We make components and small appliances for household brands, with our own tool shop and assembly lines. Several of those brands want a robot that vacuums and wet-mops flats in one pass.

1. Volume is 100,000 a year. Our lines assemble by hand with power screwdrivers, and every extra tool must earn its place.
2. Factory cost is at most US$55, with battery and without dock.
3. It must clean under furniture with 90 mm clear height. The housing may measure 370 mm at most in plan; soft bristles may pass it. It must turn round in a corner without catching.
4. Empty mass is at most 3 kg. It carries 0.6 kg of water and dust, with room for at least 0.45 litre of water and 0.25 litre of dust.
5. It runs at 14.4 V, draws 22 W at normal suction and lasts 1.6 hours on a charge.
6. It travels at 0.25 m/s or more. With a full tank and a wet cloth it must still back away from a wall.
7. Sealed suction is at least 1,500 Pa at the top setting.
8. It must sweep along walls on both sides.
9. A push of 5 N, from ahead or aside, must register as a touch. It must stop at stairs and when lifted.
10. It uses our existing dock: two sprung pins 48 mm apart, touching the underside 32 mm behind the nose, 19 V and 0.6 A, with an infrared homing beam.
11. No water may run out while it stands. Users empty the dust with water still in the tank, wash the cloth and clear hair from all brushes, without tools.
12. The top must stay unscratched under daily wiping.
13. It must last 500 full runs among hair, grit and wet floors.
14. IEC 60335-2-2 applies.

**Design reasoning**

**Everything under 90 mm**

I start with weight and energy. Loaded, the robot weighs (2.5 + 0.6) × 9.81 = 30 N. A run takes 22 W × 1.6 h = 35 Wh. Four 18650 cells of 2.6 Ah in series would hold 14.4 × 2.6 = 37.4 Wh, and fall short after 6% of ageing, well before 500 runs. So I take 3.5 Ah cells of the same size: 14.4 V × 3.5 Ah = 50.4 Wh in a pack of 75 × 68 × 19 mm.

The plan shape comes from turning in a corner. A square nose would allow a wider brush, but at the full 370 mm its corners stand 185 × √2 = 262 mm from the turning centre, and it needs 523 mm to turn. A round body with its wheels on the centre line turns in its own width. Mine is 332 mm wide and 329 mm long.

For navigation I weigh a laser turret against a gyroscope with wheel encoders. The body stands 78 mm high over its key bezel. A turret of about 20 mm on the 76 mm top would reach 96 mm and jam under the sofa, and it would take a large bite out of US$55. So I take the gyroscope, a chip that is not drawn, and accept less orderly paths.

Pack, electronics and castor go ahead of the axle. Water and dust go behind it, in one cassette that pulls out to the rear. The fan lies flat at z = 43 mm, just above the brush tunnel's roof. Two separate boxes would each need walls and a latch; instead the tank wraps round the dust room and uses the curved rim.

The main brush's mouth is 121 mm wide, so side brushes must feed it. One would serve one wall only. Two, with hubs 91 mm off centre and 77 mm sweep, reach inward to 14 mm from the centre line, so they never meet, and outward to 168 mm.

**Grip with a wet cloth dragging**

A motor in line with the axle would end 57 mm from the centre line, inside the brush tunnel, whose wall is at 68 mm. I put it 62.8 mm ahead, on the pivot of a trailing arm that doubles as the gearbox. The motor then hardly moves when the wheel drops, and its lead flexes only by the arm's 22°.

Three spur stages give 48 × 40 × 48 / 12³ = 53.3. At 4,800 rpm the 66 mm tyre turns at 90 rpm, or 0.31 m/s. Cost settles brushed motors here. With 90% per stage, 8 mN m rated and 26 mN m at the current limit become 0.3 and 1.0 N m at the wheel. The peak puts 1.0 / 0.0192 = 52 N on the output gear's teeth, or 58 N with losses on the 12-tooth pinion before it. That pinion is the weakest: 58 / (4.8 × 0.8 × 0.3) = 50 MPa at its roots, with a form factor of 0.3. Acetal yields near 65 MPa, and lower when warm, so a jammed wheel is to be tested hot, and the current limit cut if teeth bend. Acetal and PA6 alternate along the train, so no gear meets its own material.

The axle runs in two bronze bushes, centred 18 mm apart, with the wheel's middle 10 mm outside the outer one. Half the weight, 15 N, loads that bush with 15 × 28 / 18 = 23 N; at stall the teeth add 52 × 12.4 / 18 = 36 N, which makes 1.6 MPa on its 6 × 6 mm.

A spring pulling 19 N at 28 mm above the pivot presses the tyre down with 19 × 28 / 62.8 = 8.5 N; with the arm's own weight I count 9 N. Reversing is the hard case, since thrust at the floor then lifts a trailing arm. At a friction of 0.5 each tyre keeps 9 / (1 + 0.5 × 33 / 62.8) = 7.1 N, so both together push with 7.1 N. I estimate the empty centre of mass at 13 mm ahead of the axle; the payload, 105 mm behind, moves it to 10 mm behind. The tyres leave 16 N to castor and cloth. The cloth, 100 mm behind the axle, carries (30 × 10 + 16 × 118) / 218 = 10 N of it and drags with 5 N. On a dry floor it backs off, without much in hand. The torque that this asks, 7.1 N × 33 mm / 2 = 0.12 N m a wheel, is well inside the rating.

The castor's 22 mm roller trails its swivel by 4.5 mm. A second such roller sits 1 mm above the floor under the cassette, and catches the full tank when the mop is off.

**Air, water and touch**

The impeller has 29 mm radius and turns at 18,000 rpm: 55 m/s at the tip. Density times speed squared is 3.6 kPa, and half of that in practice would be 1.8 kPa. A brushless motor with ball bearings earns its cost only here. The air goes from the brush through a 96 × 11 mm inlet, past a rubber flap into the dust room, through mesh and pleated filter, to the fan.

For the water, plain wicks under a vented tank would drip on the dock, and a water pump clogs with scale. I shut the tank airtight and let a small pump push air in; only then is water meant to leave, by two felt wicks. The pump stays dry, and its nozzle sits in a silicone coupling, so there is no hose. The dust room's floor is a hatch: the user pulls out the cassette, takes the mop off, and drops the dust with the tank upright.

The bumper floats with 4 mm of travel. A leaf spring 0.25 mm thick, with two 32 mm wings 10 mm high, gains 2 × 3EI / L³ = 0.45 N/mm, so 1.8 N at rest becomes 3.6 N at the stop. Two slot sensors read it. Infrared sensors look out through a dark window, four more look down for stairs, and a flag on each wheel arm reports a lift.

For the top I compare ABS with toughened glass. A 2 mm plastic disc would save about 190 g, but wiping grit across it scratches it. The mass limit leaves room for the 328 g of glass, on a foam tape ring that lets glass and deck expand apart.

**What the volume asks of the shapes**

At 100,000 a year the housings are moulded, nearly all in ABS and mostly 2 mm thick, with 1 mm coves in the corners. Where mould halves shut on each other the edges lean 3.5°. To keep tools few, one first gear serves both wheels and both side brushes, and one arm cover fits left and right. The brush core is a cut length of extrusion with four T-slots for blades and bristles. Axle, castor stem and headed pins are cold-headed steel, leaf spring and dock contacts are stamped, and foam seals are die cut. Motors, pack, bushes, filter and glass are bought.

Assembly builds up on the chassis. Sensors, switch, contacts and air pump go first, then wheel arms, springs and fenders, the side and main brush drives, fan, boards, bumper, cassette and top. Pack, roller, guard, castor, mop and side brushes follow from below. Each motor, stair sensor and lift sensor has its own lead to the main board; the wall, dock and touch sensors share one ribbon. The pack sits behind a door with two screws, and has a protection board; the main board has a fuse. That is my answer to the safety standard.

**Against the brief**

Size is met: 332 × 329 × 78 mm, within 370 × 370 × 90, round, turning in place. Mass is met at an estimated 2.5 kg of the 3 kg allowed. The dust room encloses about 0.33 litre, but a quarter of that lies beside the filter. The rest is 0.25 litre at best, just what is asked, so what it holds is to be tested; if it falls short, the partition must move into the tank. I estimate the tank at 0.53 litre; a filling test must confirm it, and the 0.6 kg payload with it. Speed is met at 0.31 m/s, against 0.25. Backing off is to be tested: I calculate 7 N against 5 N, but in reverse the tyres run on what the cloth has just wetted. At a friction of 0.3 they push with only 4.7 N; if they slip, the arm springs must pull harder.

Run time is met by calculation, if the 22 W draw is confirmed: a new pack gives 50.4 / 22 = 2.3 h. With 80% left after 500 runs it still holds 14.4 × 3.5 × 0.8 = 40 Wh, which gives 40 / 22 = 1.8 h. With every motor at its rating, 45 W, it is 1.1 h new and 0.9 h aged. The 3.5 Ah cells cost more than 2.6 Ah ones, and their maker must confirm that ageing. Suction is to be tested.

Each side has its brush, but the bristles pass the bumper strip's widest point by only 2 mm, so sweeping along walls is to be tested. A touch from ahead is met: the flags trip the sensors after 1.2 mm, at 1.8 + 1.2 × 0.45 = 2.3 N of spring force, and the other 2.7 of the 5 N exceed the bumper's weight, let alone its friction; from the side it is to be tested. Stairs are missed in reverse, since no sensor looks down at the rear; ahead and at the sides they are to be tested on dark and glossy floors, and so is lifting. It needs a stair sensor behind each wheel, ahead of the mop. The robot's program is also to let it back only along the way it has just come forward, and less far, which is to be tested on wet floors, where the tyres slip. Set on the dock by hand it has no such way, and telling users to keep the dock well away from stairs doesn't replace the sensors. The dock's pins meet the pads while the bumper is out: these are 48 mm apart and reach from 28 to 36 mm behind the nose. With the bumper pressed in by 4 mm the pins stand at the pads' rear edge, so docking must stop at the first touch. That, homing and charging are to be tested.

Standing without drips rests on an airtight filler plug, which is to be tested. But 0.25 litre of air that warms by 10 °C swells by 0.25 × 10 / 293 = 9 ml and drives as much water out, which misses the target. Each wick needs a valve that opens to the pump but not to warm air. Dust, cloth, main brush and castor need no tools. The side brushes miss that target: each hub is held by one screw, so that the hub stays on. It needs a snap fit instead that a hand can pull off, and whose grip is tested on carpet and with wound hair. Its catch has to find room in the 3.5 mm between the shaft's end and the hub's underside, and still leave the mould. The glass serves the scratch target, but bezel, keys and rim are ABS, which scratches when bare. So those three get a clear hard coat; it adds a coating step and its cost. It is softer than glass, so it does not replace the disc. Until a wiping test proves the coat, the top as a whole misses the target. Life is to be tested, with the brushed motors and the gear cases, which have no seals, as the likely limits. IEC 60335-2-2 is to be tested. Cost is not costed; the gyroscope, brushed motors and shared pieces serve it. Priced parts and assembly time must show the US$55 before release.

Two more trade-offs are mine. The brush guard is fixed 4 mm above the floor, which with the small castor keeps the robot to low edges. And the pack charges only with the power switch on.

The snap fit for the side brushes, the rear stair sensors and the wicks' valves are yet to be designed, and the model that follows has none of them. They hold up the release, as do the wiping test, the costing, the word of the cells' maker and the tests of backing near stairs, these above all, since a robot that falls downstairs can injure someone.

design.py (build123d, millimetres) builds the pieces and their assembly, and ends with product, the parts list, where each made piece names the folder of its shop programs. Its other words: bodies: what moves as one, the first standing still; joins: how the copies of a body hold; joints: a tree, each at 0 in the pose drawn; after: joints that move first; flexible: thin and springy; stops: copies that meet at the end of a range; couples: gears, screws, belts and cables; rolls: how it runs on the floor; springs: their two ends; cables: drawn only; order: each copy with the way it comes from, and how far; show: about six seconds of the product at work; along: threaded on before the wire is fixed; bends: pressed aside as the other moves; limbs: a latch, tab or flap that bends as part of its piece; yearly: how many are made in a year; spec: the ratings, loads, sizes and flows of such a product; turn: leaves its place by turning; drives: what moves each axis; tools: tool points with their payload. Part 1 of 4:

FILE: design.py
"""Round robot vacuum and mop with a glass top. It drives toward -y; its left side is +x."""

from functools import cache
from math import acos, asin, cos, degrees, dist, pi, radians, sin, sqrt, tan

from build123d import *


# Moulding
WALL, DRAFT, RIB_DRAFT, LEAD_IN, LAND, PLAY, GRIP = 2, 1, 0.6, 0.3, 2.9, 0.2, 0.05
COVE, SHUT_OFF = WALL / 2, 3.5  # radius of inside corners; lean of the edges at which the mould's halves shut on each other
SMALL, LARGE = 2.2, 2.9  # tapping screws
PILOT, CLEAR, BOSS = {SMALL: 1.75, LARGE: 2.3}, {SMALL: 2.4, LARGE: 3.2}, {SMALL: 5, LARGE: 6.4}
HEAD_ROOM = {SMALL: 4.8, LARGE: 6.2}
SIDES = (1, -1)
CUT, KEEP = Mode.SUBTRACT, Mode.INTERSECT

# Top
TOP_Z, GLASS_R, GLASS_T = 76, 145.5, 2
TAPE_R, TAPE_T = (128, 140), 0.5  # a ring of foam tape lets glass and deck expand apart
DECK_R, DECK_TOP = 145, TOP_Z - GLASS_T - TAPE_T
DECK_Z = DECK_TOP - WALL
RIM_R, RIM_EDGE_Z, RIM_ROUND, GROOVE_Z, LIP_R = 150.5, 74, 1.2, 72.5, 143
REAR_R, REAR_LEAN, SEAM_Z, SKIRT_Z = 162, 4, 28, 70
END_SLANT, BUMPER_END, SHELL_END, END_WALL_R, BIN_SEAM_Y = 30, (162, 9), (157, 18.5), 156.8, 54
KEY_Y, KEY_X, KEY_D, KEY_TRAVEL = -94.5, 12, 16, 0.3
BEZEL, BEZEL_TOP, LAMP, LAMP_D = (50, 25), 78, (0, -90), 2
KEY_SLEEVE_D, KEY_FLANGE_Z, KEY_FLOAT = 18.8, 73, 0.5  # the float keeps the bezel from pressing a key
KEY_BOARD, KEY_BOARD_TOP, KEY_SCREW_X = (68, 24), 65, 29.5
SWITCH_SIZE, SWITCH_H, PLUNGER_D, PLUNGER_H = 6, 3.5, 3.5, 8  # 6 x 6 tact switch
VENT_YS, VENT_W, VENT_TOP = (27, 33, 39, 45), 3, 56  # exhaust slots in the right wall

# Bumper
BUMPER_R, BUMPER_LEAN, BUMPER_Z, BUMPER_WALL = 165, 3, 30, 3.3
WINDOW_Z, WINDOW_END, WINDOW_ROUND, WINDOW_T = (38, 61), -16.5, 6, 2
STRIP_Z, STRIP_END, STRIP_R, STRIP_SINK = (31.5, 37.3), -15, 166.6, 0.6
RAIL_Z, RAIL_FOOT_R, SEAM = 21.5, 164.2, 0.3
BUMPER_TRAVEL, END_PLAY, LIP_Z, RAIL_INNER_R = 4, 2, (68.9, 70.8), 158.4
RAIL_SCREW_R, RAIL_ANGLES, RAIL_SEAT_Z = 160.8, (28, 57, 86), 27.5
GATE_TAB, GATE_TAB_Y = (8, 0.8), (-162.7, -161.7)
RAIL_PEG, RAIL_PEG_D, RAIL_PEG_H = (8, -162.7), 1.6, 3
PEG_ANGLE, PEG_D, PEG_Z, RIDER_ANGLES, STOP_X, FLAG_GAP = 32, 3.2, 63, (12, 40, 70), 28, 1.2
EYE_ANGLES, EYE_Z, EYE_W, DOCK_EYE_W, MULLION = (20, 46), (51.5, 60), 15, 26, 2.8  # openings behind the window
LENS_PITCH, HOOD_R, HOOD_H, HOOD_WALL, SEPTUM_Y = 5.8, (145, 150.8), 6.4, 1.2, -146.5
SEPTUM_GAP = 2  # the bumper's septum passes over a capacitor of the front board
LEAF_T, LEAF_R, LEAF_Z, LEAF_TAB_Z, LEAF_TAB_W = 0.25, 2, (31, 41), 44, 18
LEAF_ROOT, LEAF_WING, LEAF_TIP, LEAF_SET, LEAF_RETURN, LEAF_SCREW = 10, 32, 5, 2.6, 30, (5, -146.5)

# Chassis
FLOOR_Z, DISH_R, DISH_EDGE_Z = 11, 149, 27
FLOOR_TOP = FLOOR_Z + WALL
FENCE_R, FENCE_TOP_R, FENCE_TOP, FENCE_END = (151.5, 154), (152, 153.5), LIP_Z[0] - 0.1, 7
BULKHEAD_Y, BULKHEAD_TOP, PORT_FACE_Y, SHELF = (47.4, 50), 70, 51.6, (118, 88)
BEARER_TOP, KEEL_W, KEEL_Y, DECK_RIB = 24, 3, 58, (68, (56, 118))  # what carries, guides and holds down the cassette
TOWERS, TOWER_D, TOWER_TOP = [(30, -116), (62, -40), (146, 37)], 11.4, 60
BAY_X, BAY_Y, BAY_TOP, REBATE, DOOR_SCREW, SEAT_H = 38.5, (-101, -31), 34.1, 2.5, (45.5, -72), 4.5
BATTERY, CELL_D, BATTERY_PAD = (75, 68, 19), 18.6, (60, 30)  # four 18650 cells
LEAD_HOLE, PACK_SOCKET = (27, -48), (15, 6, 9)  # JST XH, five poles: two for plus, the thermistor, two for minus
ROCKER, ROCKER_CUT, ROCKER_Z = (-70, -22), (19, 12.7), 16  # standard 19 x 13 rocker cut-out
CONTACT_SCREW, CONTACT_W, CONTACT_T, CONTACT_R = (33, -134.5), 8, 0.4, 0.6
CONTACT_PATH = [(3.5, 13.6), (-4.4, 13.6), (-4.4, 10.8), (-13.2, 10.8), (-13.2, 17)]
CONTACT_SEAT = CONTACT_PATH[0][1] + CONTACT_T / 2

# Boards
BOARD_T = 1.6
MAIN_Z, MAIN_X, MAIN_Y, TONGUE = 49.5, 62, (-109, -55.5), (22, -133)
MAIN_SCREWS = [(49, -60), (-49, -60), (33, -98), (-33, -98), (-12, -119)]
FRONT_Z, FRONT_R, FRONT_SPAN, FRONT_SCREW_R, FRONT_ANGLES = 53, (135.5, 151), 50, 146, (14, 33)
BUMP_SENSOR, SLOT_SENSOR, SLOT_GAP = (90, -111), (13, 6.4, 10), 5
CLIFF_BOARD, CLIFF_Z, CLIFF_SCREW, CLIFF_EYES = (20, 11), 20, (6.2, 0), [(-6.6, 0), (-1.4, 0)]
CLIFFS = [(49, -134.5, 20), (-49, -134.5, 160), (129, -54.5, -90), (-129, -54.5, -90)]
CLIFF_LEAD, KEY_SOCKET, FRONT_SOCKET = (-4, -3.9), (-19, 6), (0, -139)
SOCKETS = {  # keyed JST sockets on the main board: middle, and which way the row of pins lies
    "battery": (23.8, -66, 0), "switch": (-36, -61, 0), "pump": (-37.5, -105, 0), "contacts": (1, -129, 0), "brush": (36, -61, 0), "fan": (-22, -68.5, 0), "keys": (-19, -60, 0), "front": (7, -120, 0),
    **{f"{side} {name}": (s * x, y, turn) for side, s in (("left", 1), ("right", -1)) for name, (x, y, turn) in
       {"wheel": (48, -73, 90), "side brush": (48, -90, 180 - s * 90), "side cliff": (57, -80, 90), "drop": (57, -91, 90), "front cliff": (47, -104, 90 - s * 90)}.items()},
}

# Gears: module, teeth, profile shift
FINE, COARSE, SHIFT, BACKLASH, PRESSURE, FACE, PINION_FACE = 0.6, 0.8, 0.35, 0.2, 20, 5, 5.5
PIN_D, PIN_L, SIDE_PIN_L, PIN_Z, PIN_CAP, HUB_SUNK = 3, 18, 16, (1, 3), 1.2, 2  # every gear pin is shut in between blind seats
PINION_GATE_R, OUTPUT_GATE_R, CLUSTER_GATE_R, GATE_GROOVE = 3.3, 7, 5.8, (2, 0.5)  # the gates lie outside the thrust faces
PINION, FIRST, SECOND, OUTPUT, SIDE_OUTPUT, CLUSTER, CLUSTER_PINION, BRUSH_GEAR = 12, 48, 40, 48, 33, 60, 18, 24
FIRST_X = FINE * (PINION + FIRST) / 2
SECOND_X = FIRST_X + COARSE * (PINION + SECOND) / 2
ARM_L = SECOND_X + COARSE * (PINION + OUTPUT) / 2
WHEEL_RATIO = FIRST * SECOND * OUTPUT / PINION**3
SIDE_RATIO = FIRST * SIDE_OUTPUT / PINION**2
BRUSH_RATIO = CLUSTER / PINION * BRUSH_GEAR / CLUSTER_PINION

# Motors: can diameter and length, pilot diameter and height, shaft diameter and length, half the hole pitch
WHEEL_MOTOR, BRUSH_MOTOR = (27.7, 32.6, 10, 1.8, 2.3, 8.3, 8), (27.7, 37.8, 10, 1.8, 2.3, 17, 8)
SIDE_MOTOR, FAN_MOTOR = (32, 19.5, 6.4, 1, 2, 7.8, 8.5), (28, 16, 8, 1.5, 3, 11, 9.5)
MOTOR_THREAD, MOTOR_TAP, ENCODER_L, TERMINAL_L, ARMATURE = 2.5, 4, 6.4, 2.5, 0.6

# Wheel modules; the arm's own z runs outward from its inner face
TYRE_R, TYRE_W, WHEEL_R, TREADS = 33, 16, 29, 24
ARM_X, ARM_NOSE_R, ARM_TAIL_R, ARM_DEPTH, CASE_WALL, ARM_DROP = 96, 17, 23, 19, 1.8, 22
COLLAR_D, TRUNNION_D, WHEEL_Z, FIRST_Z, SECOND_Z, OUTPUT_Z = 31, 8, 24, 3, 8.3, 14
ARM_SCREWS = [(-7.7, 11), (-7.7, -11), (ARM_L + 19.4, 16.3), (ARM_L + 19.4, -16.3)]
AXLE_D, AXLE_END_D, AXLE_Z, BUSH, BUSH_Z = 5.94, 5, (1.5, 26.5, 38), (6, 10, 6), 1
LUG, LUG_R, LUG_EYE, FLAG_X, FLAG_Y, GUSSET = (18, 28), 4, 3, -26.5, (-10.5, -4.5), (-4, -16.4)
SPRING_X, SPRING_D, SPRING_WIRE = ARM_X + ARM_DEPTH - WALL / 2, 7, 0.9
ANCHOR_Y, ANCHOR_D, SPRING_Z = 31, 3, TYRE_R + LUG[1]
SPRING_Y = (LUG[0] + LUG_EYE / 2 - 0.7 - ARM_L, ANCHOR_Y + (ANCHOR_D + SPRING_WIRE) / 2)
SPRING_REST = SPRING_Z - SPRING_WIRE / 2 - 0.1
FENDER_X, FENDER_Y, FENDER_TOP = (94.5, 119.5, 138), (-81, -40, 35), 68
FENDER_SCREWS, FENDER_EAR, FENDER_SEAT = [(88, -40), (128, 41.5)], 10.6, 21
DROP_SENSOR, DROP_Z, DROP_EAR = (SPRING_X, -86.6), 18, 9

# Castor
CASTOR, CUP_R, CUP_Z, CUP_BOSS_Z = (0, -123), 17, 31, 45
FORK_R, FORK_Z, CHEEK_X, ROLLER_R, ROLLER_W, TRAIL = 13, (6.5, 24), (5.2, 7.9), 11, 10, 4.5
RIVET_X, RIVET_HEAD = 7.8, (5, 1.2)
STEM_D, STEM_HEAD, STEM_TOP, RING, RING_Z, RING_GROOVE = 5, (8, 1.4), 47.8, (4, 1), 45.6, 1.8  # O-ring 4 x 1: the castor pulls out by hand

# Side brushes
SIDE_HUB, SIDE_TURN, SIDE_R, SIDE_TOP, SIDE_GEAR_Z, SIDE_SHAFT_D, SIDE_SQUARE = (91, -99.5), 9, (16.3, 17.5), 28, 16.8, 8, 5.5
SIDE_SCREWS = [(31, 17), (31, -17), (-20, 0)]
HUB_R, HUB_Z, HUB_SEAT_Z, SWEEP_R = 11, (4.5, 10.8), (6.5, 8), 77
SPOKE_ANGLES, SPOKE_L, SPOKE_Z, SPOKE_W, TUFT_D, TUFT_ROOT, TUFT_DIP, TUFT_TIP = (45, -45), 19, 6.2, 4.6, 2.5, 7, 15, (8, 1.2)
PARK = -4.5 * 360 / SIDE_OUTPUT

# Main brush
BRUSH_Y, BRUSH_R, BRISTLE_R, TUNNEL_X, TUNNEL_R = 25, 19, 19.8, 66, 21.5  # the floor bends the bristles by 0.8
CORE_X, CORE_FLATS, SQUARE, CAP_D, CAP_PEG = (-56, 63), 20, 6, 22, 10
BLOCK_X, BLOCK_W, BRUSH_SHIFT = (-72, -58.5), 12, 7
DRIVE_X, DRIVE_DEPTH, DRIVE_ANGLE, DRIVE_BUSH, DRIVE_GEAR_Z = 68.5, 17.5, 135, (12, 15, 6), 6.5
DRIVE_EARS, DRIVE_EAR_Z, DRIVE_EAR_T = [(18, 2), (-46, 25)], 12.5, 2.5
GUARD_X, GUARD_Y, GUARD_Z, GUARD_SLOPE, MOUTH_Y = 94.5, (-11, 55.5), 4, 35, (9.5, 40.5)
GUARD_RAMPS, HOOK_X, HOOK_TOE, GUARD_SWING = (30, 40), (84, 90), 2.2, 20  # ramps: degrees from the floor, front and rear
CLIP_X, CLIP_Y, CLIP_T, CLIP_TOP, CLIP_BARB = (35, 42.5), (-7.5, -0.5), 1.7, 26, 0.8
FINGER_WELL, FINGER_WELL_Z, NOTCH_Y = ((33, 58), (-10.5, 0)), 16, 0.6
INLET_X, INLET_Z, PORT_LAND = 48, (SEAM_Z, 39), (54, 22)

# Fan
FAN, FAN_Z, FAN_TOP, IMPELLER_R, IMPELLER_Z, BLADES = (-18, -14), 43, 56, 29, 47.5, 9
SCROLL_R, SCROLL_STEP, OUTLET_X, OUTLET_Y, EYE_D = 31, 2.5, -44, 22, 30
FAN_SCREWS = [(-32, -27), (32, -29), (35, 32)]
DUCT_R, DUCT_Z, DUCT_END = 22, (58, 66), 45
GASKET, PORT_GASKET = (3, 3.5), (4, 4)  # foam: thickness and width

# Air pump: it pushes air into the shut tank, and as much water leaves by the wicks
AIR_PORT, PUMP_D, PUMP_Y, PUMP_NOZZLE, PUMP_SCREWS = (-85, 37), 12, (9, 40), (3.2, 7), [(-75.5, 12), (-75.5, 25)]
COUPLING_D, COUPLING_Y, VALVE_D, VALVE_FLANGE, VALVE_L, AIR_BORE = 7, (42, 54.2), 6, (10, 1), 9, 2.4

# Cassette: dust bin, water tank and mop
BIN_Y, BIN_TOP, BIN_FLOOR, BIN_TRAVEL, BIN_LAND = BIN_SEAM_Y + 0.4, 69.5, 17.3, 110, 93
DUST_X, DUST_Y, WELL_X, WELL_Y, WELD_LAP = 78, 116, 55.1, (56.8, 104), (1.7, 2.5)
FILTER, MESH, MESH_Z, FILTER_Z, WELL_SEAL_Z = (105, 42), (109.4, 46.4), 44, (46, 58), (54, 66.3)
FLAP_T, FLAP_LAP, FLAP_SWING = 0.5, 2.6, 70
HATCH_Y, HATCH_Z, HATCH_SWING, HINGE_Y, HINGE_X, KNUCKLE_R, HINGE_PIN_L = (BIN_Y + 4.5, DUST_Y - 1), 13.2, 110, 123.5, (45, 51), 3.3, 16
CATCH_X, CATCH_W, CATCH_T, CATCH_TOP, CATCH_SWING, NIB = 66, 12, 1.8, 38, 5, (5.2, 1.1)
FILLER, FILLER_D, PLUG_D, PLUG_T, PLUG_TAB, TETHER, TETHER_D, HOLLOW = (124, 72), 12, 19, 1.5, (-17, 0), (-8, 21), 4, (-26, 20, 6)
POCKET_X, POCKET_Y, POCKET_Z, LATCH_Z, LATCH_POST, LATCH_POST_D = 16, (123, 157.6), 42, 52, (0, 146), 5.6
LATCH_PIVOT, PIVOT_D, PIVOT_X, LATCH_SWING, BARB_TOP, BARB_RAMP = (128, 65.4), 4, 19, 6, 72.2, 30
LATCH_SPRING_D, LATCH_SPRING_WIRE, COVER_X, COVER_Y, COVER_SCREW, COVER_SEAT = 8, 0.6, 28, (121.5, 146), (23, 138), 65.9
TAIL_ROLLER = (141.5, ROLLER_R + 1)  # just off the floor: it takes the full tank when the mop is off
MOP_R, MOP_ROUND, MOP_NOTCH, MOP_NOSE, MOP_RAMP, CLOTH_Y, CLOTH_T = 145, 8, (11, 128), (57, 1.5), 30, 73, 4
CLOTH_SQUEEZE = 1  # the cloth is so much thicker than its room under the plate, and so presses on the floor
MAGNET, MAGNET_AT, HOOK_TAPE, HOOK_TAPE_YS, CLOTH_TAB = (6, 3), (92, 101), (150, 12, 0.8), (83, 111), (100, 106, 8)
WICK, WICK_D, WICK_L, NOZZLE_D, NOZZLE_Z = (34, 134), 6, 10, 10, 10


def slope(angle):
    return tan(radians(angle))


def polar(r, angle):
    return r * cos(radians(angle)), r * sin(radians(angle))


def ahead(r, angle):
    """The point at an angle from straight ahead, toward the left."""
    return polar(r, angle - 90)


def pair(*points):
    return [(s * x, y) for s in SIDES for x, y in points]


def moved(points, by):
    return [(x + by[0], y + by[1]) for x, y in points]


def bumper_r(z):
    return BUMPER_R - (z - BUMPER_Z) * slope(BUMPER_LEAN)


def rear_r(z):
    return REAR_R - (z - SEAM_Z) * slope(REAR_LEAN)


def end_wall_r(z):
    return END_WALL_R - (z - SEAM_Z) * slope(SHUT_OFF)


def dish_r(z):
    return DISH_R + (z - FLOOR_Z) * (REAR_R - DISH_R) / (DISH_EDGE_Z - FLOOR_Z)


DISH_WALL = 2.6  # measured level, across the slope
CLUSTER_AT = polar(COARSE * (CLUSTER_PINION + BRUSH_GEAR) / 2, DRIVE_ANGLE)
BRUSH_MOTOR_AT = polar(COARSE * (CLUSTER_PINION + BRUSH_GEAR) / 2 + FINE * (PINION + CLUSTER) / 2, DRIVE_ANGLE)
DRIVE_LOBES = [((0, 0), 13), (CLUSTER_AT, 21.2), (BRUSH_MOTOR_AT, 14)]
DRIVE_SCREWS = moved([polar(23.3, 45), polar(23.3, 213)], CLUSTER_AT) + moved([polar(16.2, 110)], BRUSH_MOTOR_AT)
RAIL_SCREWS = pair(*(ahead(RAIL_SCREW_R, a) for a in RAIL_ANGLES))
FRONT_SCREWS = pair(*(ahead(FRONT_SCREW_R, a) for a in FRONT_ANGLES))
SIDE_POSTS = pair(*moved([tuple(Vector(p).rotate(Axis.Z, 180 + SIDE_TURN))[:2] for p in SIDE_SCREWS], SIDE_HUB))
KEY_SCREWS = pair((KEY_SCREW_X, KEY_Y))
CLIFF_PLACES = [Pos(x, y) * Rot(0, 0, a) for x, y, a in CLIFFS]


def at_cliffs(*points):
    return [tuple((place * Pos(p)).position)[:2] for place in CLIFF_PLACES for p in points]


# Features. Each works on the part that is being built, and narrows from its first level to its second.


def prism(shape, z0, z1, draft=DRAFT, mode=Mode.ADD, both=False, plane=Plane.XY):
    faces = [face if face.normal_at().Z > 0 else -face for face in shape.faces()]
    solid = extrude(faces, amount=abs(z1 - z0), taper=draft, mode=Mode.PRIVATE)
    solid = plane * Pos(0, 0, z0) * (solid if z1 > z0 else solid.mirror(Plane.XY))
    add([solid, solid.mirror(Plane.YZ)] if both else solid, mode=mode)


def outline(*corners):
    """A polygon; a third number rounds that corner."""
    if sum(a[0] * b[1] - a[1] * b[0] for a, b in zip(corners, corners[1:] + corners[:1])) < 0:
        corners = corners[::-1]
    with BuildSketch() as sketch:
        Polygon(*(c[:2] for c in corners), align=None)
        for x, y, r in (c for c in corners if len(c) > 2 and c[2]):
            fillet(sketch.vertices().sort_by_distance((x, y, 0))[0], r)
    return sketch.sketch


def oblong(x, y, r=0):
    return outline((x[0], y[0], r), (x[1], y[0], r), (x[1], y[1], r), (x[0], y[1], r))


def centred(size, r=1):
    return oblong((-size[0] / 2, size[0] / 2), (-size[1] / 2, size[1] / 2), r)


def stadium(length, width, at=(0, 0)):
    with BuildSketch() as sketch, Locations(at):
        SlotOverall(length, width)
    return sketch.sketch


def belt(lobes, grow=0):
    """The outline that a band takes round circles (centre, radius) which stand in a row."""
    with BuildSketch() as sketch:
        for (a, ra), (b, rb) in zip(lobes, lobes[1:]):
            line = Vector(b) - Vector(a)
            ways = [line.normalized().rotate(Axis.Z, s * degrees(acos((ra - rb) / line.length))) for s in SIDES]
            add(outline(*(tuple(Vector(c) + w * (r + grow))[:2] for c, r, w in ((a, ra, ways[0]), (b, rb, ways[0]), (b, rb, ways[1]), (a, ra, ways[1])))))
        for centre, r in lobes:
            with Locations(centre):
                Circle(r + grow)
    return sketch.sketch


def block(x, y, z, r=0, draft=DRAFT, mode=Mode.ADD, both=False):
    prism(oblong(x, y, r), *z, draft, mode, both)


def cove(body, where=lambda middle: True, r=COVE):
    """Rounds the inside corners of a builder's part, picked by their middles."""
    sides = {}
    for face in body.faces():
        for edge in face.edges():
            sides.setdefault(edge, []).append(face)
    picked = [(edge, *faces) for edge, faces in sides.items() if len(faces) == 2 and where(edge @ 0.5)]
    fillet([edge for edge, one, other in picked if one.normal_at(edge @ 0.5).cross(other.normal_at(edge @ 0.5)).dot(edge % 0.5) < -0.5], r)


def level(*heights):
    return lambda middle: any(abs(middle.Z - z) < 0.01 for z in heights)


def near(points, reach):
    return lambda middle: any(dist((middle.X, middle.Y), p) < reach for p in points)


def hollow(shape, z0, z1, draft=DRAFT, r=COVE, mode=CUT):
    """A pocket whose floor, z1, runs into its walls with a radius."""
    with BuildPart() as room:
        prism(shape, z0, z1, draft)
        fillet(room.edges().group_by(Axis.Z)[-1 if z1 > z0 else 0], r)
    add(room.part, mode=mode)


def arch(x, y, z, front, rear, mode=Mode.ADD, sides=(0, 0)):
    """A block whose front and rear top edges are rounded, and then the edges of its two sides."""
    with BuildPart() as hood:
        block(x, y, z)
        for end, r in ((0, front), (-1, rear)):
            if r:
                fillet(hood.faces().sort_by(Axis.Z)[-1].edges().sort_by(Axis.Y)[end], r)
        for end, r in zip((0, -1), sides):
            if r:
                fillet(hood.faces().sort_by(Axis.X)[end].edges().sort_by(Axis.Z)[1:], r)
    add(hood.part, mode=mode)


def across(shape, x, mode=Mode.ADD, both=False):
    """An outline in y and z, carried across from x[0] to x[1]."""
    prism(shape, *x, 0, mode, both, Plane.YZ)


def lengthwise(shape, y, draft=0, mode=Mode.ADD, both=False):
    """An outline in x and z, carried from y[0] to y[1]."""
    prism(shape, -y[0], -y[1], draft, mode, both, Plane.XZ)


def parted(x, y, z, parting, mode=KEEP):
    """A block that narrows both ways from a parting plane."""
    with BuildPart() as both:
        for end in z:
            block(x, y, (parting, end), draft=RIB_DRAFT)
    add(both.part, mode=mode)


def cross_bore(d, x, y, z):
    """A plain hole along x."""
    with BuildPart() as part, Locations((sum(x) / 2, y, z)):
        Cylinder(d / 2, abs(x[1] - x[0]), rotation=(0, 90, 0))
    return part.part


def turned(profile, at=((0, 0),), span=(0, 360), mode=Mode.ADD):
    """A profile of (radius, z) turned about upright axes."""
    solid = revolve(Plane.XZ * outline(*profile), Axis.Z, span[1] - span[0], mode=Mode.PRIVATE)
    with Locations(*at):
        add(solid.rotate(Axis.Z, span[0]), mode=mode)


def posts(points, d, z0, z1, draft=RIB_DRAFT, mode=Mode.ADD):
    turned([(0, z0), (d / 2, z0), (d / 2 - abs(z1 - z0) * slope(draft), z1), (0, z1)], points, mode=mode)


def bores(points, d, z0, z1, draft=0, mode=CUT):
    """Holes with a lead-in at their mouth, z0."""
    step = LEAD_IN if z1 > z0 else -LEAD_IN
    turned([(0, z0), (d / 2 + LEAD_IN, z0), (d / 2, z0 + step), (d / 2 - abs(z1 - z0) * slope(draft), z1), (0, z1)], points, mode=mode)


def pilots(points, screw, z0, z1, mode=CUT):
    """Drafted holes for tapping screws, true to size half way down."""
    bores(points, PILOT[screw] + abs(z1 - z0) * slope(RIB_DRAFT), z0, z1, RIB_DRAFT, mode)


def seats(points, d, z0, z1, through=False):
    """Fitting bores: a straight land, reached by a drafted mouth. A through bore has a mouth at each end and two lands."""
    for mouth, end in ((z0, (z0 + z1) / 2), (z1, (z0 + z1) / 2)) if through else ((z0, z1),):
        way = 1 if end > mouth else -1
        start = end - way * LAND
        r = d / 2 + (abs(start - mouth) - LEAD_IN) * slope(RIB_DRAFT)
        turned([(0, mouth), (r + LEAD_IN, mouth), (r, mouth + way * LEAD_IN), (d / 2, start), (d / 2, end), (0, end)], points, mode=CUT)


def shaft(d, z0, z1):
    turned([(0, z0), (d / 2, z0), (d / 2, z1 - LEAD_IN), (d / 2 - LEAD_IN, z1), (0, z1)])


def teeth(module, count, pinion):
    """An involute gear. A pinion is shifted out and has a tooth toward +x; a wheel is shifted in and has a gap toward -x."""
    shift = SHIFT if pinion else -SHIFT
    base, root, tip = count / 2 * cos(radians(PRESSURE)), count / 2 - 1.25 + shift, count / 2 + 1 + shift
    involute = lambda a: tan(a) - a
    thick = pi / 2 + 2 * shift * slope(PRESSURE) - BACKLASH / 2
    half = lambda r: degrees(thick / count + involute(radians(PRESSURE)) - involute(acos(min(base / r, 1))))
    foot, pitch = base if base > root + 0.3 else root, 360 / count
    edges = []
    for k in range(count):
        middle = k * pitch + (0 if pinion else 180 + pitch / 2)
        point = lambda r, s, turn=0: polar(module * r, middle + turn + s * half(r))
        for s in SIDES:
            edges.append(Edge.make_three_point_arc(point(foot, s), point((foot + tip) / 2, s), point(tip, s)))
            if foot > root:
                edges.append(Edge.make_line(point(root, s), point(foot, s)))
        edges += [Edge.make_line(point(tip, -1), point(tip, 1)), Edge.make_line(point(root, 1), point(root, -1, pitch))]
    return Face(Wire(edges))


def bent_strip(path, thickness, radius):
    with BuildSketch() as sketch:
        with BuildLine():
            FilletPolyline(*path, radius=radius + thickness / 2)
        trace(line_width=thickness)
    return sketch.sketch


# Body


def before_end(end, z=(TOP_Z + 1, RAIL_Z - 1), rear=False, mode=CUT):
    """All that lies in front of the slanted ends of the rim, or behind them."""
    inner, outer, far = 100, 180, 200 if rear else -200
    corners = [(x, end[1] + (x - end[0]) * slope(END_SLANT)) for x in (inner, outer)] + [(outer, far)]
    prism(outline(*corners, *((-x, y) for x, y in corners[::-1])), *z, RIB_DRAFT, mode)


@cache
def shell_notches():
    """The opening for the cassette and the exhaust slots."""
    with BuildPart() as part:
        block((-180, 180), (BIN_SEAM_Y - 0.4, 180), (SEAM_Z - 1, SKIRT_Z), draft=RIB_DRAFT)
        for y in VENT_YS:
            block((-REAR_R - 2, -RIM_R), (y - VENT_W / 2, y + VENT_W / 2), (SEAM_Z - 1, VENT_TOP), draft=RIB_DRAFT)
    return part.part


@cache
def make_top_shell():
    under, inner = GROOVE_Z - WALL, RIM_R + WALL
    with BuildPart() as part:
        turned([(LIP_R, under), (inner, under), (inner + 0.1, TOP_Z - 2.4), (rear_r(72.6) - WALL, 72.6), (REAR_R - WALL, SEAM_Z), (REAR_R, SEAM_Z),
                (rear_r(RIM_EDGE_Z), RIM_EDGE_Z, RIM_ROUND), (RIM_R, TOP_Z, 0.4), (RIM_R - 0.1, GROOVE_Z), (LIP_R, GROOVE_Z)], span=(-10, 190))
        # Walls that close the two ends
        with BuildPart():
            turned([(inner - 1, TOP_Z - 2), (inner - 1, under), (end_wall_r(under), under), (END_WALL_R, SEAM_Z), (REAR_R - 1, SEAM_Z), (rear_r(73) - 1, 73)], span=(-10, 190))
            before_end(moved([SHELL_END], (0, CASE_WALL))[0], mode=KEEP)
        before_end(SHELL_END)
        add(shell_notches(), mode=CUT)
        posts([(0, 0)], 2 * DECK_R, DECK_Z, DECK_TOP, DRAFT)
        # Ribs over the cassette, and screw bosses
        block((DECK_RIB[0] - 0.6, DECK_RIB[0] + 0.6), DECK_RIB[1], (DECK_Z, BIN_TOP + LEAD_IN), both=True)
        posts(pair(*TOWERS[:2]), BOSS[LARGE] + 0.4, DECK_Z, TOWER_TOP)
        posts(pair(TOWERS[2]), BOSS[LARGE] + 0.4, GROOVE_Z - 0.5, TOWER_TOP)
        x, y = TOWERS[2]
        block((x + 1.5, x + 6.2), (y - 3, y + 4.4), (RIM_EDGE_Z, under), draft=0, both=True)
        turned([(DECK_R, GROOVE_Z), (RIM_R - 0.1, GROOVE_Z), (RIM_R - 0.05, RIM_EDGE_Z + 0.2), (DECK_R, RIM_EDGE_Z + 0.2)], span=(9, 171), mode=CUT)
        pilots(pair(*TOWERS), LARGE, TOWER_TOP, under)
        posts(KEY_SCREWS, BOSS[SMALL], DECK_Z, KEY_BOARD_TOP)
        pilots(KEY_SCREWS, SMALL, KEY_BOARD_TOP, DECK_Z)
        prism(stadium(2 * KEY_X + KEY_SLEEVE_D + 2 * PLAY, KEY_SLEEVE_D + 2 * PLAY, (0, KEY_Y)), DECK_Z, DECK_TOP, 0, CUT)
    return part.part


def make_glass():
    with BuildPart() as part:
        turned([(0, 0), (GLASS_R, 0), (GLASS_R, GLASS_T, 0.8), (0, GLASS_T)])
        prism(stadium(BEZEL[0] - 4, BEZEL[1] - 4, (0, KEY_Y)), 0, GLASS_T, 0, CUT)
    return part.part


def make_glass_tape():
    return sleeve(2 * TAPE_R[0], 2 * TAPE_R[1], TAPE_T)


def make_bezel():
    keys = pair((KEY_X, 0))
    with BuildPart() as part:
        prism(stadium(*BEZEL), TOP_Z, BEZEL_TOP)
        fillet(part.edges().group_by(Axis.Z)[-1], 1.4)
        posts(keys, KEY_SLEEVE_D, TOP_Z, KEY_FLANGE_Z + KEY_FLOAT)
        bores(keys, KEY_D + 2 * PLAY, BEZEL_TOP, KEY_FLANGE_Z + KEY_FLOAT, RIB_DRAFT)
        posts([(0, LAMP[1] - KEY_Y)], LAMP_D + 0.1, TOP_Z, BEZEL_TOP, 0, CUT)
    return part.part


def make_key():
    r = KEY_D / 2
    with BuildPart() as part:
        turned([(0, BEZEL_TOP), (r - 0.1, BEZEL_TOP, 0.5), (r, KEY_FLANGE_Z), (r + 1.1, KEY_FLANGE_Z), (r + 1.1, KEY_FLANGE_Z - 1), (r - 1.2, KEY_FLANGE_Z - 1), (r - 1.3, BEZEL_TOP - 1.4), (0, BEZEL_TOP - 1.4)])
        # A cross of ribs stands on the switch
        with PolarLocations(0, 2, 0, 180):
            block((-2.2, 2.2), (-0.62, 0.62), (BEZEL_TOP - 1, KEY_BOARD_TOP + PLUNGER_H), draft=RIB_DRAFT)
    return part.part


def make_light_pipe():
    with BuildPart() as part:
        turned([(0, KEY_BOARD_TOP + 2), (1.4, KEY_BOARD_TOP + 2), (1.6, TOP_Z), (LAMP_D / 2, TOP_Z), (LAMP_D / 2, BEZEL_TOP), (0, BEZEL_TOP)])
    return part.part


def inlay(z, depth, end, corner, gap=0, proud=3):
    """A band let into the bumper's wall; its edges flare, so that a slide can leave it."""
    flare = slope(4)
    with BuildPart() as band:
        turned([(bumper_r(z[0]) - depth, z[0] + gap + depth * flare), (bumper_r(z[0]) + proud, z[0] + gap - proud * flare),
                (bumper_r(z[1]) + proud, z[1] - gap + proud * flare), (bumper_r(z[1]) - depth, z[1] - gap - depth * flare)], span=(180, 360))
        top = z[1] + (0.4 if corner else 2) - gap
        across(outline((-180, z[0] - 2), (end - gap, z[0] - 2), (end - gap, top, corner and corner - gap), (-180, top)), (-180, 180), KEEP)
    return band.part


@cache
def bumper_eyes():
    """Openings for the infrared sensors behind the window; a mullion stops the window's own reflection."""
    with BuildPart() as part:
        for angle, width in [(0, DOCK_EYE_W)] + [(s * a, EYE_W) for s in SIDES for a in EYE_ANGLES]:
            (x, y), narrow = ahead(bumper_r(EYE_Z[0]) - WINDOW_T, angle), cos(radians(angle)) / 2
            for s in SIDES:
                lengthwise(oblong((x + s * MULLION * narrow, x + s * width * narrow), EYE_Z, 1), (y - 8, y + 9), RIB_DRAFT)
    return part.part


BUMPER_ROOF = 72.2
BUMPER_INSIDE = [(RIM_R + WALL, LIP_Z[0]), (RIM_R + WALL + 0.3, TOP_Z - 2.4, COVE), (bumper_r(BUMPER_ROOF) - BUMPER_WALL, BUMPER_ROOF, COVE), (BUMPER_R - BUMPER_WALL, BUMPER_Z)]


@cache
def make_bumper():
    inner, roof = RIM_R + WALL, BUMPER_ROOF
    with BuildPart() as part:
        turned([(LIP_R, LIP_Z[0]), *BUMPER_INSIDE, (BUMPER_R, BUMPER_Z),
                (bumper_r(RIM_EDGE_Z), RIM_EDGE_Z, RIM_ROUND), (RIM_R, TOP_Z, 0.4), (RIM_R - 0.1, LIP_Z[1], COVE), (LIP_R, LIP_Z[1])], span=(170, 370))
        before_end(BUMPER_END, rear=True)
        # Columns for the rails' screws, ribs that ride on the chassis, guides, stops and sensor flags
        with BuildPart():
            posts(RAIL_SCREWS, BOSS[SMALL] + 0.5, roof + 1, BUMPER_Z, 0.55)
            posts([(0, 0)], 2 * (BUMPER_R - 1), BUMPER_Z, TOP_Z, BUMPER_LEAN, KEEP)
        pilots(RAIL_SCREWS, SMALL, BUMPER_Z, WINDOW_Z[0])
        block((-GATE_TAB[0] / 2, GATE_TAB[0] / 2), GATE_TAB_Y, (BUMPER_Z, BUMPER_Z - GATE_TAB[1]))  # takes the gate, clear of the rails
        posts(pair(RAIL_PEG), RAIL_PEG_D + 0.1, BUMPER_Z, BUMPER_Z + RAIL_PEG_H + 0.5, mode=CUT)
        for angle in (s * a for s in SIDES for a in RIDER_ANGLES):
            prism(oblong((inner - 0.5, RAIL_SCREW_R), (-0.7, 0.7)).rotate(Axis.Z, angle - 90), TOP_Z - 2.3, LIP_Z[0])
        block((inner - 0.5, RAIL_SCREW_R), (-2, 0), (TOP_Z - 2.3, LIP_Z[0]), both=True)
        block((FENCE_TOP_R[1] + END_PLAY, BUMPER_R - BUMPER_WALL), (-1.9, -0.1), (LIP_Z[0], 45), draft=RIB_DRAFT, both=True)
        stop_y = -sqrt(FENCE_TOP_R[1] ** 2 - STOP_X**2) - BUMPER_TRAVEL
        block((STOP_X, STOP_X + 1.8), (stop_y - 4, stop_y), (roof + 1, 45), draft=RIB_DRAFT, both=True)
        # Two pegs centre the bumper on the fence. Two keys in the fence's front notch keep it from turning, and it rocks on them under a glancing blow
        posts(pair(ahead(FENCE_TOP_R[0] - PEG_D / 2, PEG_ANGLE)), PEG_D, LIP_Z[0], PEG_Z)
        with BuildPart():
            block((DOCK_EYE_W / 2 - 2, DOCK_EYE_W / 2 - 0.4), (1 - BUMPER_R, -FENCE_R[0] + 2), (TOP_Z - 2.3, PEG_Z - 1), draft=RIB_DRAFT, both=True)
            block((-0.75, 0.75), (1 - BUMPER_R, SEPTUM_Y), (TOP_Z - 2.3, FRONT_Z + BOARD_T + SEPTUM_GAP), draft=RIB_DRAFT)  # between the dock's two receivers
            turned([(LIP_R, BUMPER_Z), (BUMPER_R - 2.6, BUMPER_Z), (bumper_r(TOP_Z) - 2.6, TOP_Z), (RIM_R + 1, TOP_Z), (RIM_R + 1, LIP_Z[0] + 1), (LIP_R, LIP_Z[0] + 1)], mode=KEEP)
        x, y = BUMP_SENSOR
        block((x - 0.9, x + 0.9), (y - 6, y - FLAG_GAP), (LIP_Z[0], FRONT_Z + BOARD_T + 4), both=True)
        add(inlay(WINDOW_Z, WINDOW_T, WINDOW_END, WINDOW_ROUND), mode=CUT)
        add(inlay(STRIP_Z, STRIP_SINK, STRIP_END, 0, proud=1), mode=CUT)
        add(bumper_eyes(), mode=CUT)
    return part.part


def make_window():
    with BuildPart() as part:
        add(inlay(WINDOW_Z, WINDOW_T, WINDOW_END, WINDOW_ROUND, gap=0.15, proud=0))
    return part.part


def make_strip():
    low, high = STRIP_Z[0] + 0.2, STRIP_Z[1] - 0.2
    with BuildPart() as part:
        turned([(bumper_r(low) - STRIP_SINK, low), (BUMPER_R, low), (STRIP_R, low + 1.3, 0.8), (STRIP_R, high - 1, 0.8), (BUMPER_R - 0.3, high), (bumper_r(high) - STRIP_SINK, high)], span=(180, 360))
        block((-180, 180), (STRIP_END - PLAY, 10), (RAIL_Z, TOP_Z), draft=0, mode=CUT)
    return part.part


def rail_pockets():
    with BuildPart() as part:
        for angle in RAIL_ANGLES:
            w = HEAD_ROOM[SMALL] / 2
            prism(oblong((RAIL_INNER_R - 3, RAIL_SCREW_R + w), (-w, w), 1).rotate(Axis.Z, angle - 90), RAIL_Z - 0.5, RAIL_SEAT_Z)
    return part.part


def rail_seats():
    with BuildPart() as part:
        for angle in RAIL_ANGLES:
            prism(oblong((RAIL_INNER_R, RAIL_FOOT_R - 0.3), (-4.2, 4.2)).rotate(Axis.Z, angle - 90), RAIL_Z + WALL, BUMPER_Z, SHUT_OFF)
    return part.part


RAIL_INSIDE = [(BUMPER_R - WALL, BUMPER_Z - SEAM), (RAIL_FOOT_R - WALL + 0.1, RAIL_Z + WALL)]


@cache
def make_left_rail():
    with BuildPart() as part:
        turned([(RAIL_INNER_R, RAIL_Z), (RAIL_FOOT_R, RAIL_Z, 1.2), (BUMPER_R, BUMPER_Z - SEAM), *RAIL_INSIDE, (RAIL_INNER_R, RAIL_Z + WALL)], span=(-90, 10))
        before_end(BUMPER_END, (RAIL_Z - 1, TOP_Z), rear=True)
        block((-5, SEAM / 2 + 0.1), (-180, -140), (RAIL_Z - 1, BUMPER_Z), draft=RIB_DRAFT, mode=CUT)
        # Screw seats, and a peg that steadies the front end
        x, y = RAIL_PEG
        block((x - 1.2, x + 1.2), (y - 1.1, y + 1.6), (RAIL_Z + 1, BUMPER_Z))
        posts([RAIL_PEG], RAIL_PEG_D, BUMPER_Z, BUMPER_Z + RAIL_PEG_H)
        add(rail_seats())
        add(rail_pockets(), mode=CUT)
        bores(RAIL_SCREWS[:3], CLEAR[SMALL], RAIL_SEAT_Z, BUMPER_Z)
    return part.part


def make_right_rail():
    with BuildPart() as part:
        add(mirror(make_left_rail(), Plane.YZ, mode=Mode.PRIVATE))
    return part.part


def leaf_path():
    root = (LEAF_ROOT, -FENCE_R[1] - LEAF_T / 2 + 0.1)
    knee = moved([polar(LEAF_WING, -LEAF_SET)], root)[0]
    half = [root, knee, moved([polar(LEAF_TIP, LEAF_RETURN - LEAF_SET)], knee)[0]]
    return [(-x, y) for x, y in half[::-1]] + half


def make_leaf_spring():
    """Pushes the bumper out."""
    y, z = leaf_path()[3][1], LEAF_TAB_Z + LEAF_T / 2
    with BuildPart() as part:
        prism(bent_strip(leaf_path(), LEAF_T, LEAF_R), *LEAF_Z, 0)
        across(bent_strip([(y, LEAF_Z[0]), (y, z), (LEAF_SCREW[1] + 3.5, z)], LEAF_T, LEAF_R), (-LEAF_TAB_W / 2, LEAF_TAB_W / 2))
        posts(pair(LEAF_SCREW), CLEAR[SMALL], LEAF_TAB_Z - 1, LEAF_TAB_Z + 1, 0, CUT)
    return part.part


def hood_tunnels():
    with BuildPart() as part:
        block((HOOD_WALL / 2, LENS_PITCH - HOOD_WALL / 2), (-HOOD_R[1] - 1, 1 - HOOD_R[0]), (0, HOOD_H - HOOD_WALL), draft=RIB_DRAFT, both=True)
    return part.part


def hood_ends():
    block((-10, 10), (-HOOD_R[1], -HOOD_R[0]), (0, HOOD_H), draft=SHUT_OFF, mode=KEEP)


def make_eye_hood():
    """Two tunnels that keep the light of a wall sensor's emitter from its receiver."""
    half = LENS_PITCH + HOOD_WALL / 2
    with BuildPart() as part:
        block((-half, half), (-HOOD_R[1] - 1, 1 - HOOD_R[0]), (0, HOOD_H))
        hood_ends()
        add(hood_tunnels(), mode=CUT)
    return part.part


# Chassis

DRIVE_STANDOFFS = [([(DRIVE_X + DRIVE_EAR_Z, BRUSH_Y + u)], LARGE, BRUSH_R + v) for u, v in DRIVE_EARS]
FREE_STANDOFFS = [  # places, screw, top
    ([p for p in SIDE_POSTS if abs(p[0]) < SIDE_HUB[0]], LARGE, SIDE_TOP - WALL),
    DRIVE_STANDOFFS[1],
    (moved(FAN_SCREWS, FAN), LARGE, FAN_TOP - WALL),
    (MAIN_SCREWS, SMALL, MAIN_Z),
]
CLOSE_STANDOFFS = [  # a case, a fender or a wall stands close by their roots
    (pair(*FENDER_SCREWS), LARGE, FENDER_SEAT),
    ([p for p in SIDE_POSTS if abs(p[0]) > SIDE_HUB[0]], LARGE, SIDE_TOP - WALL),
    DRIVE_STANDOFFS[0],
    (FRONT_SCREWS, SMALL, FRONT_Z),
    (pair(LEAF_SCREW), SMALL, LEAF_TAB_Z),
    (at_cliffs(CLIFF_SCREW), SMALL, CLIFF_Z),
    (pair((DROP_SENSOR[0] - DROP_EAR, DROP_SENSOR[1])), SMALL, DROP_Z),
    (PUMP_SCREWS, SMALL, AIR_PORT[1] - WALL / 2),
]
PILOT_DEPTH = {SMALL: 7.5, LARGE: 11}


def door_outline(grow):
    with BuildSketch() as sketch:
        add(oblong((-BAY_X - grow, BAY_X + grow), (BAY_Y[0] - grow, BAY_Y[1] + grow), 2 + grow))
        add(stadium(2 * (DOOR_SCREW[0] + REBATE + grow), 2 * (REBATE + grow), (0, DOOR_SCREW[1])))
    return sketch.sketch


def contact_recess(grow):
    x, y = CONTACT_SCREW
    half = CONTACT_W / 2 + LEAD_IN + grow
    return oblong((x + CONTACT_PATH[1][0] - CONTACT_R - LEAD_IN - grow, x + CONTACT_PATH[0][0] + LEAD_IN + grow), (y - half, y + half), grow)


@cache
def chassis_pockets():
    """All that opens downward: brush tunnel, battery bay, castor cup, recesses of switch, contacts and the guard's clips, and screw towers."""
    under, roof, half = FLOOR_Z - 1, BRUSH_R + TUNNEL_R, BLOCK_W / 2 + 0.5
    with BuildPart() as part:
        arch((-TUNNEL_X, TUNNEL_X), (BRUSH_Y - TUNNEL_R, BULKHEAD_Y[0] + 0.9), (under, roof), TUNNEL_R - 0.2, 1.2 * COVE, sides=(COVE, COVE))
        block((BLOCK_X[0] - BRUSH_SHIFT - 0.5, 1 - TUNNEL_X), (BRUSH_Y - half, BRUSH_Y + half), (under, BRUSH_R + BLOCK_W / 2 + 0.1))
        block((TUNNEL_X - 3, DRIVE_X + 1), (BRUSH_Y - 6.2, BRUSH_Y + 6.2), (under, BRUSH_R + 5.5), draft=SHUT_OFF)
        hollow(oblong((-BAY_X, BAY_X), BAY_Y, 2), under, BAY_TOP, mode=Mode.ADD)
        prism(door_outline(REBATE), under, FLOOR_TOP, 0)
        posts(pair(DOOR_SCREW), 9.6, under, FLOOR_Z + SEAT_H)
        turned([(0, under), (CUP_R, under), (CUP_R - (CUP_Z - under) * slope(DRAFT), CUP_Z, COVE), (0, CUP_Z)], [CASTOR])
        hollow(oblong((ROCKER[0] - 12, ROCKER[0] + 12), (ROCKER[1] - 9, ROCKER[1] + 9), 2), under, ROCKER_Z, mode=Mode.ADD)
        prism(contact_recess(0), under, CONTACT_SEAT, both=True)
        posts(pair(*TOWERS), 8, under, TOWER_TOP - WALL)
        for s in SIDES:
            hollow(oblong([s * x for x in FINGER_WELL[0]], FINGER_WELL[1], 1.3), under, FINGER_WELL_Z, mode=Mode.ADD)
    return part.part


@cache
def chassis_ports():
    with BuildPart() as part:
        through = (PORT_FACE_Y + 1, BULKHEAD_Y[0] - 0.5)
        lengthwise(oblong((-INLET_X, INLET_X), INLET_Z, 2), through, DRAFT)
        lengthwise(oblong((FAN[0] - DUCT_R, FAN[0] + DUCT_R), DUCT_Z, 2), through, DRAFT)
    return part.part


def air_line(profile):
    """A profile of (radius, y) turned about the axis of the pump."""
    with BuildPart() as line:
        turned(profile)
    return Plane((AIR_PORT[0], 0, AIR_PORT[1]), (1, 0, 0), (0, 1, 0)) * line.part


def coupling_hole():
    r = COUPLING_D / 2 - 0.1
    return air_line([(0, BULKHEAD_Y[0] - 0.5), (r, BULKHEAD_Y[0] - 0.5), (r, PORT_FACE_Y), (0, PORT_FACE_Y)])


def saddle(d, x):
    """The lower part of the bearing of a wheel arm."""
    with BuildPart() as seat:
        block(x, (-ARM_L - d / 2 + 0.1, -ARM_L + d / 2 - 0.1), (FLOOR_TOP, TYRE_R - d / 4), draft=RIB_DRAFT)
        prism(Face(Wire.make_circle(d / 2 + 0.1)).translate((-ARM_L, TYRE_R)), *x, 0, CUT, plane=Plane.YZ)
    add([seat.part, seat.part.mirror(Plane.YZ)])

def chassis_walls():
    """What stands on the floor with coved roots: bulkhead, brush tunnel, battery bay, castor cup, towers and tall standoffs."""
    base, land, half = FLOOR_TOP - 0.5, BULKHEAD_Y[0] + 1.2, BLOCK_W / 2 + 0.5 + WALL
    with BuildPart() as bearer:
        block((SPRING_X - 1.1, SPRING_X + 1.1), (land, SHELF[1] - 2), (base, BEARER_TOP), draft=RIB_DRAFT)
        chamfer(bearer.faces().sort_by(Axis.Z)[-1].edges().sort_by(Axis.Y)[-1], 2.5)
    with BuildPart() as part:
        block((-180, 180), (-180, 180), (FLOOR_TOP - 1, FLOOR_TOP), draft=0)
        block((-170, 170), BULKHEAD_Y, (FLOOR_TOP - 1, BULKHEAD_TOP), draft=RIB_DRAFT)
        across(outline((land, base), (PORT_FACE_Y + 0.2, base), (PORT_FACE_Y, PORT_LAND[1]), (PORT_FACE_Y, BULKHEAD_TOP), (land, BULKHEAD_TOP)), (-PORT_LAND[0], PORT_LAND[0]))
        arch((-TUNNEL_X - WALL, TUNNEL_X + WALL), (BRUSH_Y - TUNNEL_R - WALL, BULKHEAD_Y[0] + 2), (base, BRUSH_R + TUNNEL_R + WALL), TUNNEL_R + WALL - 0.2, 0)
        block((BLOCK_X[0] - BRUSH_SHIFT - 0.5 - WALL, -TUNNEL_X), (BRUSH_Y - half, BRUSH_Y + half), (base, BRUSH_R + BLOCK_W / 2 + WALL))
        # Ribs brace the springs' anchors; two bearers in line with them stiffen the shelf and carry the cassette
        block((SPRING_X - 1.4, SPRING_X + 1.4), (ANCHOR_Y - 3, BULKHEAD_Y[0] + 1.5), (base, SPRING_REST), draft=RIB_DRAFT, both=True)
        add([bearer.part, bearer.part.mirror(Plane.YZ)])
        prism(door_outline(REBATE + 1.6), base, FLOOR_TOP + WALL, 0)
        block((-BAY_X - WALL, BAY_X + WALL), (BAY_Y[0] - WALL, BAY_Y[1] + WALL), (base, BAY_TOP + WALL), 4)
        posts(pair(*TOWERS[:2]), TOWER_D, base, TOWER_TOP)
        (x0, x1), (y0, y1) = FINGER_WELL
        prism(outline((x0 - WALL, y0 - WALL, 3), (x1 + WALL, y0 - WALL, 3), (x1 + WALL, y1 + 2 * WALL), (x0 - WALL, y1 + 2 * WALL)), base, FINGER_WELL_Z + WALL, both=True)
        # Bearings of the wheel arms
        saddle(COLLAR_D, (FENDER_X[0] - 1.4, ARM_X - PLAY))
        saddle(TRUNNION_D, (FENDER_X[1] - 0.5, FENDER_X[1] + 2.2))
        cove(part)
        turned([(0, base), (CUP_R + WALL + 2 * COVE, base), (CUP_R + WALL + 2 * COVE, FLOOR_TOP), (CUP_R + WALL, FLOOR_TOP, COVE), (CUP_R + WALL - 0.35, CUP_Z + WALL), (0, CUP_Z + WALL)], [CASTOR])
        posts([CASTOR], STEM_D + 2 * WALL + 0.6, CUP_Z, CUP_BOSS_Z)
        standoffs(FREE_STANDOFFS)
        posts(pair(DOOR_SCREW), 12.6, base, FLOOR_Z + SEAT_H + WALL)
        cove(part, near([CASTOR, *(p for points, *_ in FREE_STANDOFFS for p in points)], 5), 0.75)
        # It is trimmed to the dish and the shell
        turned([(0, FLOOR_Z), (DISH_R - 1, FLOOR_Z), (REAR_R - WALL - 0.4, DISH_EDGE_Z - 1.5), (rear_r(BULKHEAD_TOP) - WALL - 0.4, BULKHEAD_TOP), (0, BULKHEAD_TOP)], mode=KEEP)
    return part.part


def standoffs(kinds):
    base = FLOOR_TOP - 0.5
    for points, screw, top in kinds:
        posts(points, BOSS[screw] + 2 * (top - base) * slope(RIB_DRAFT), base, top)
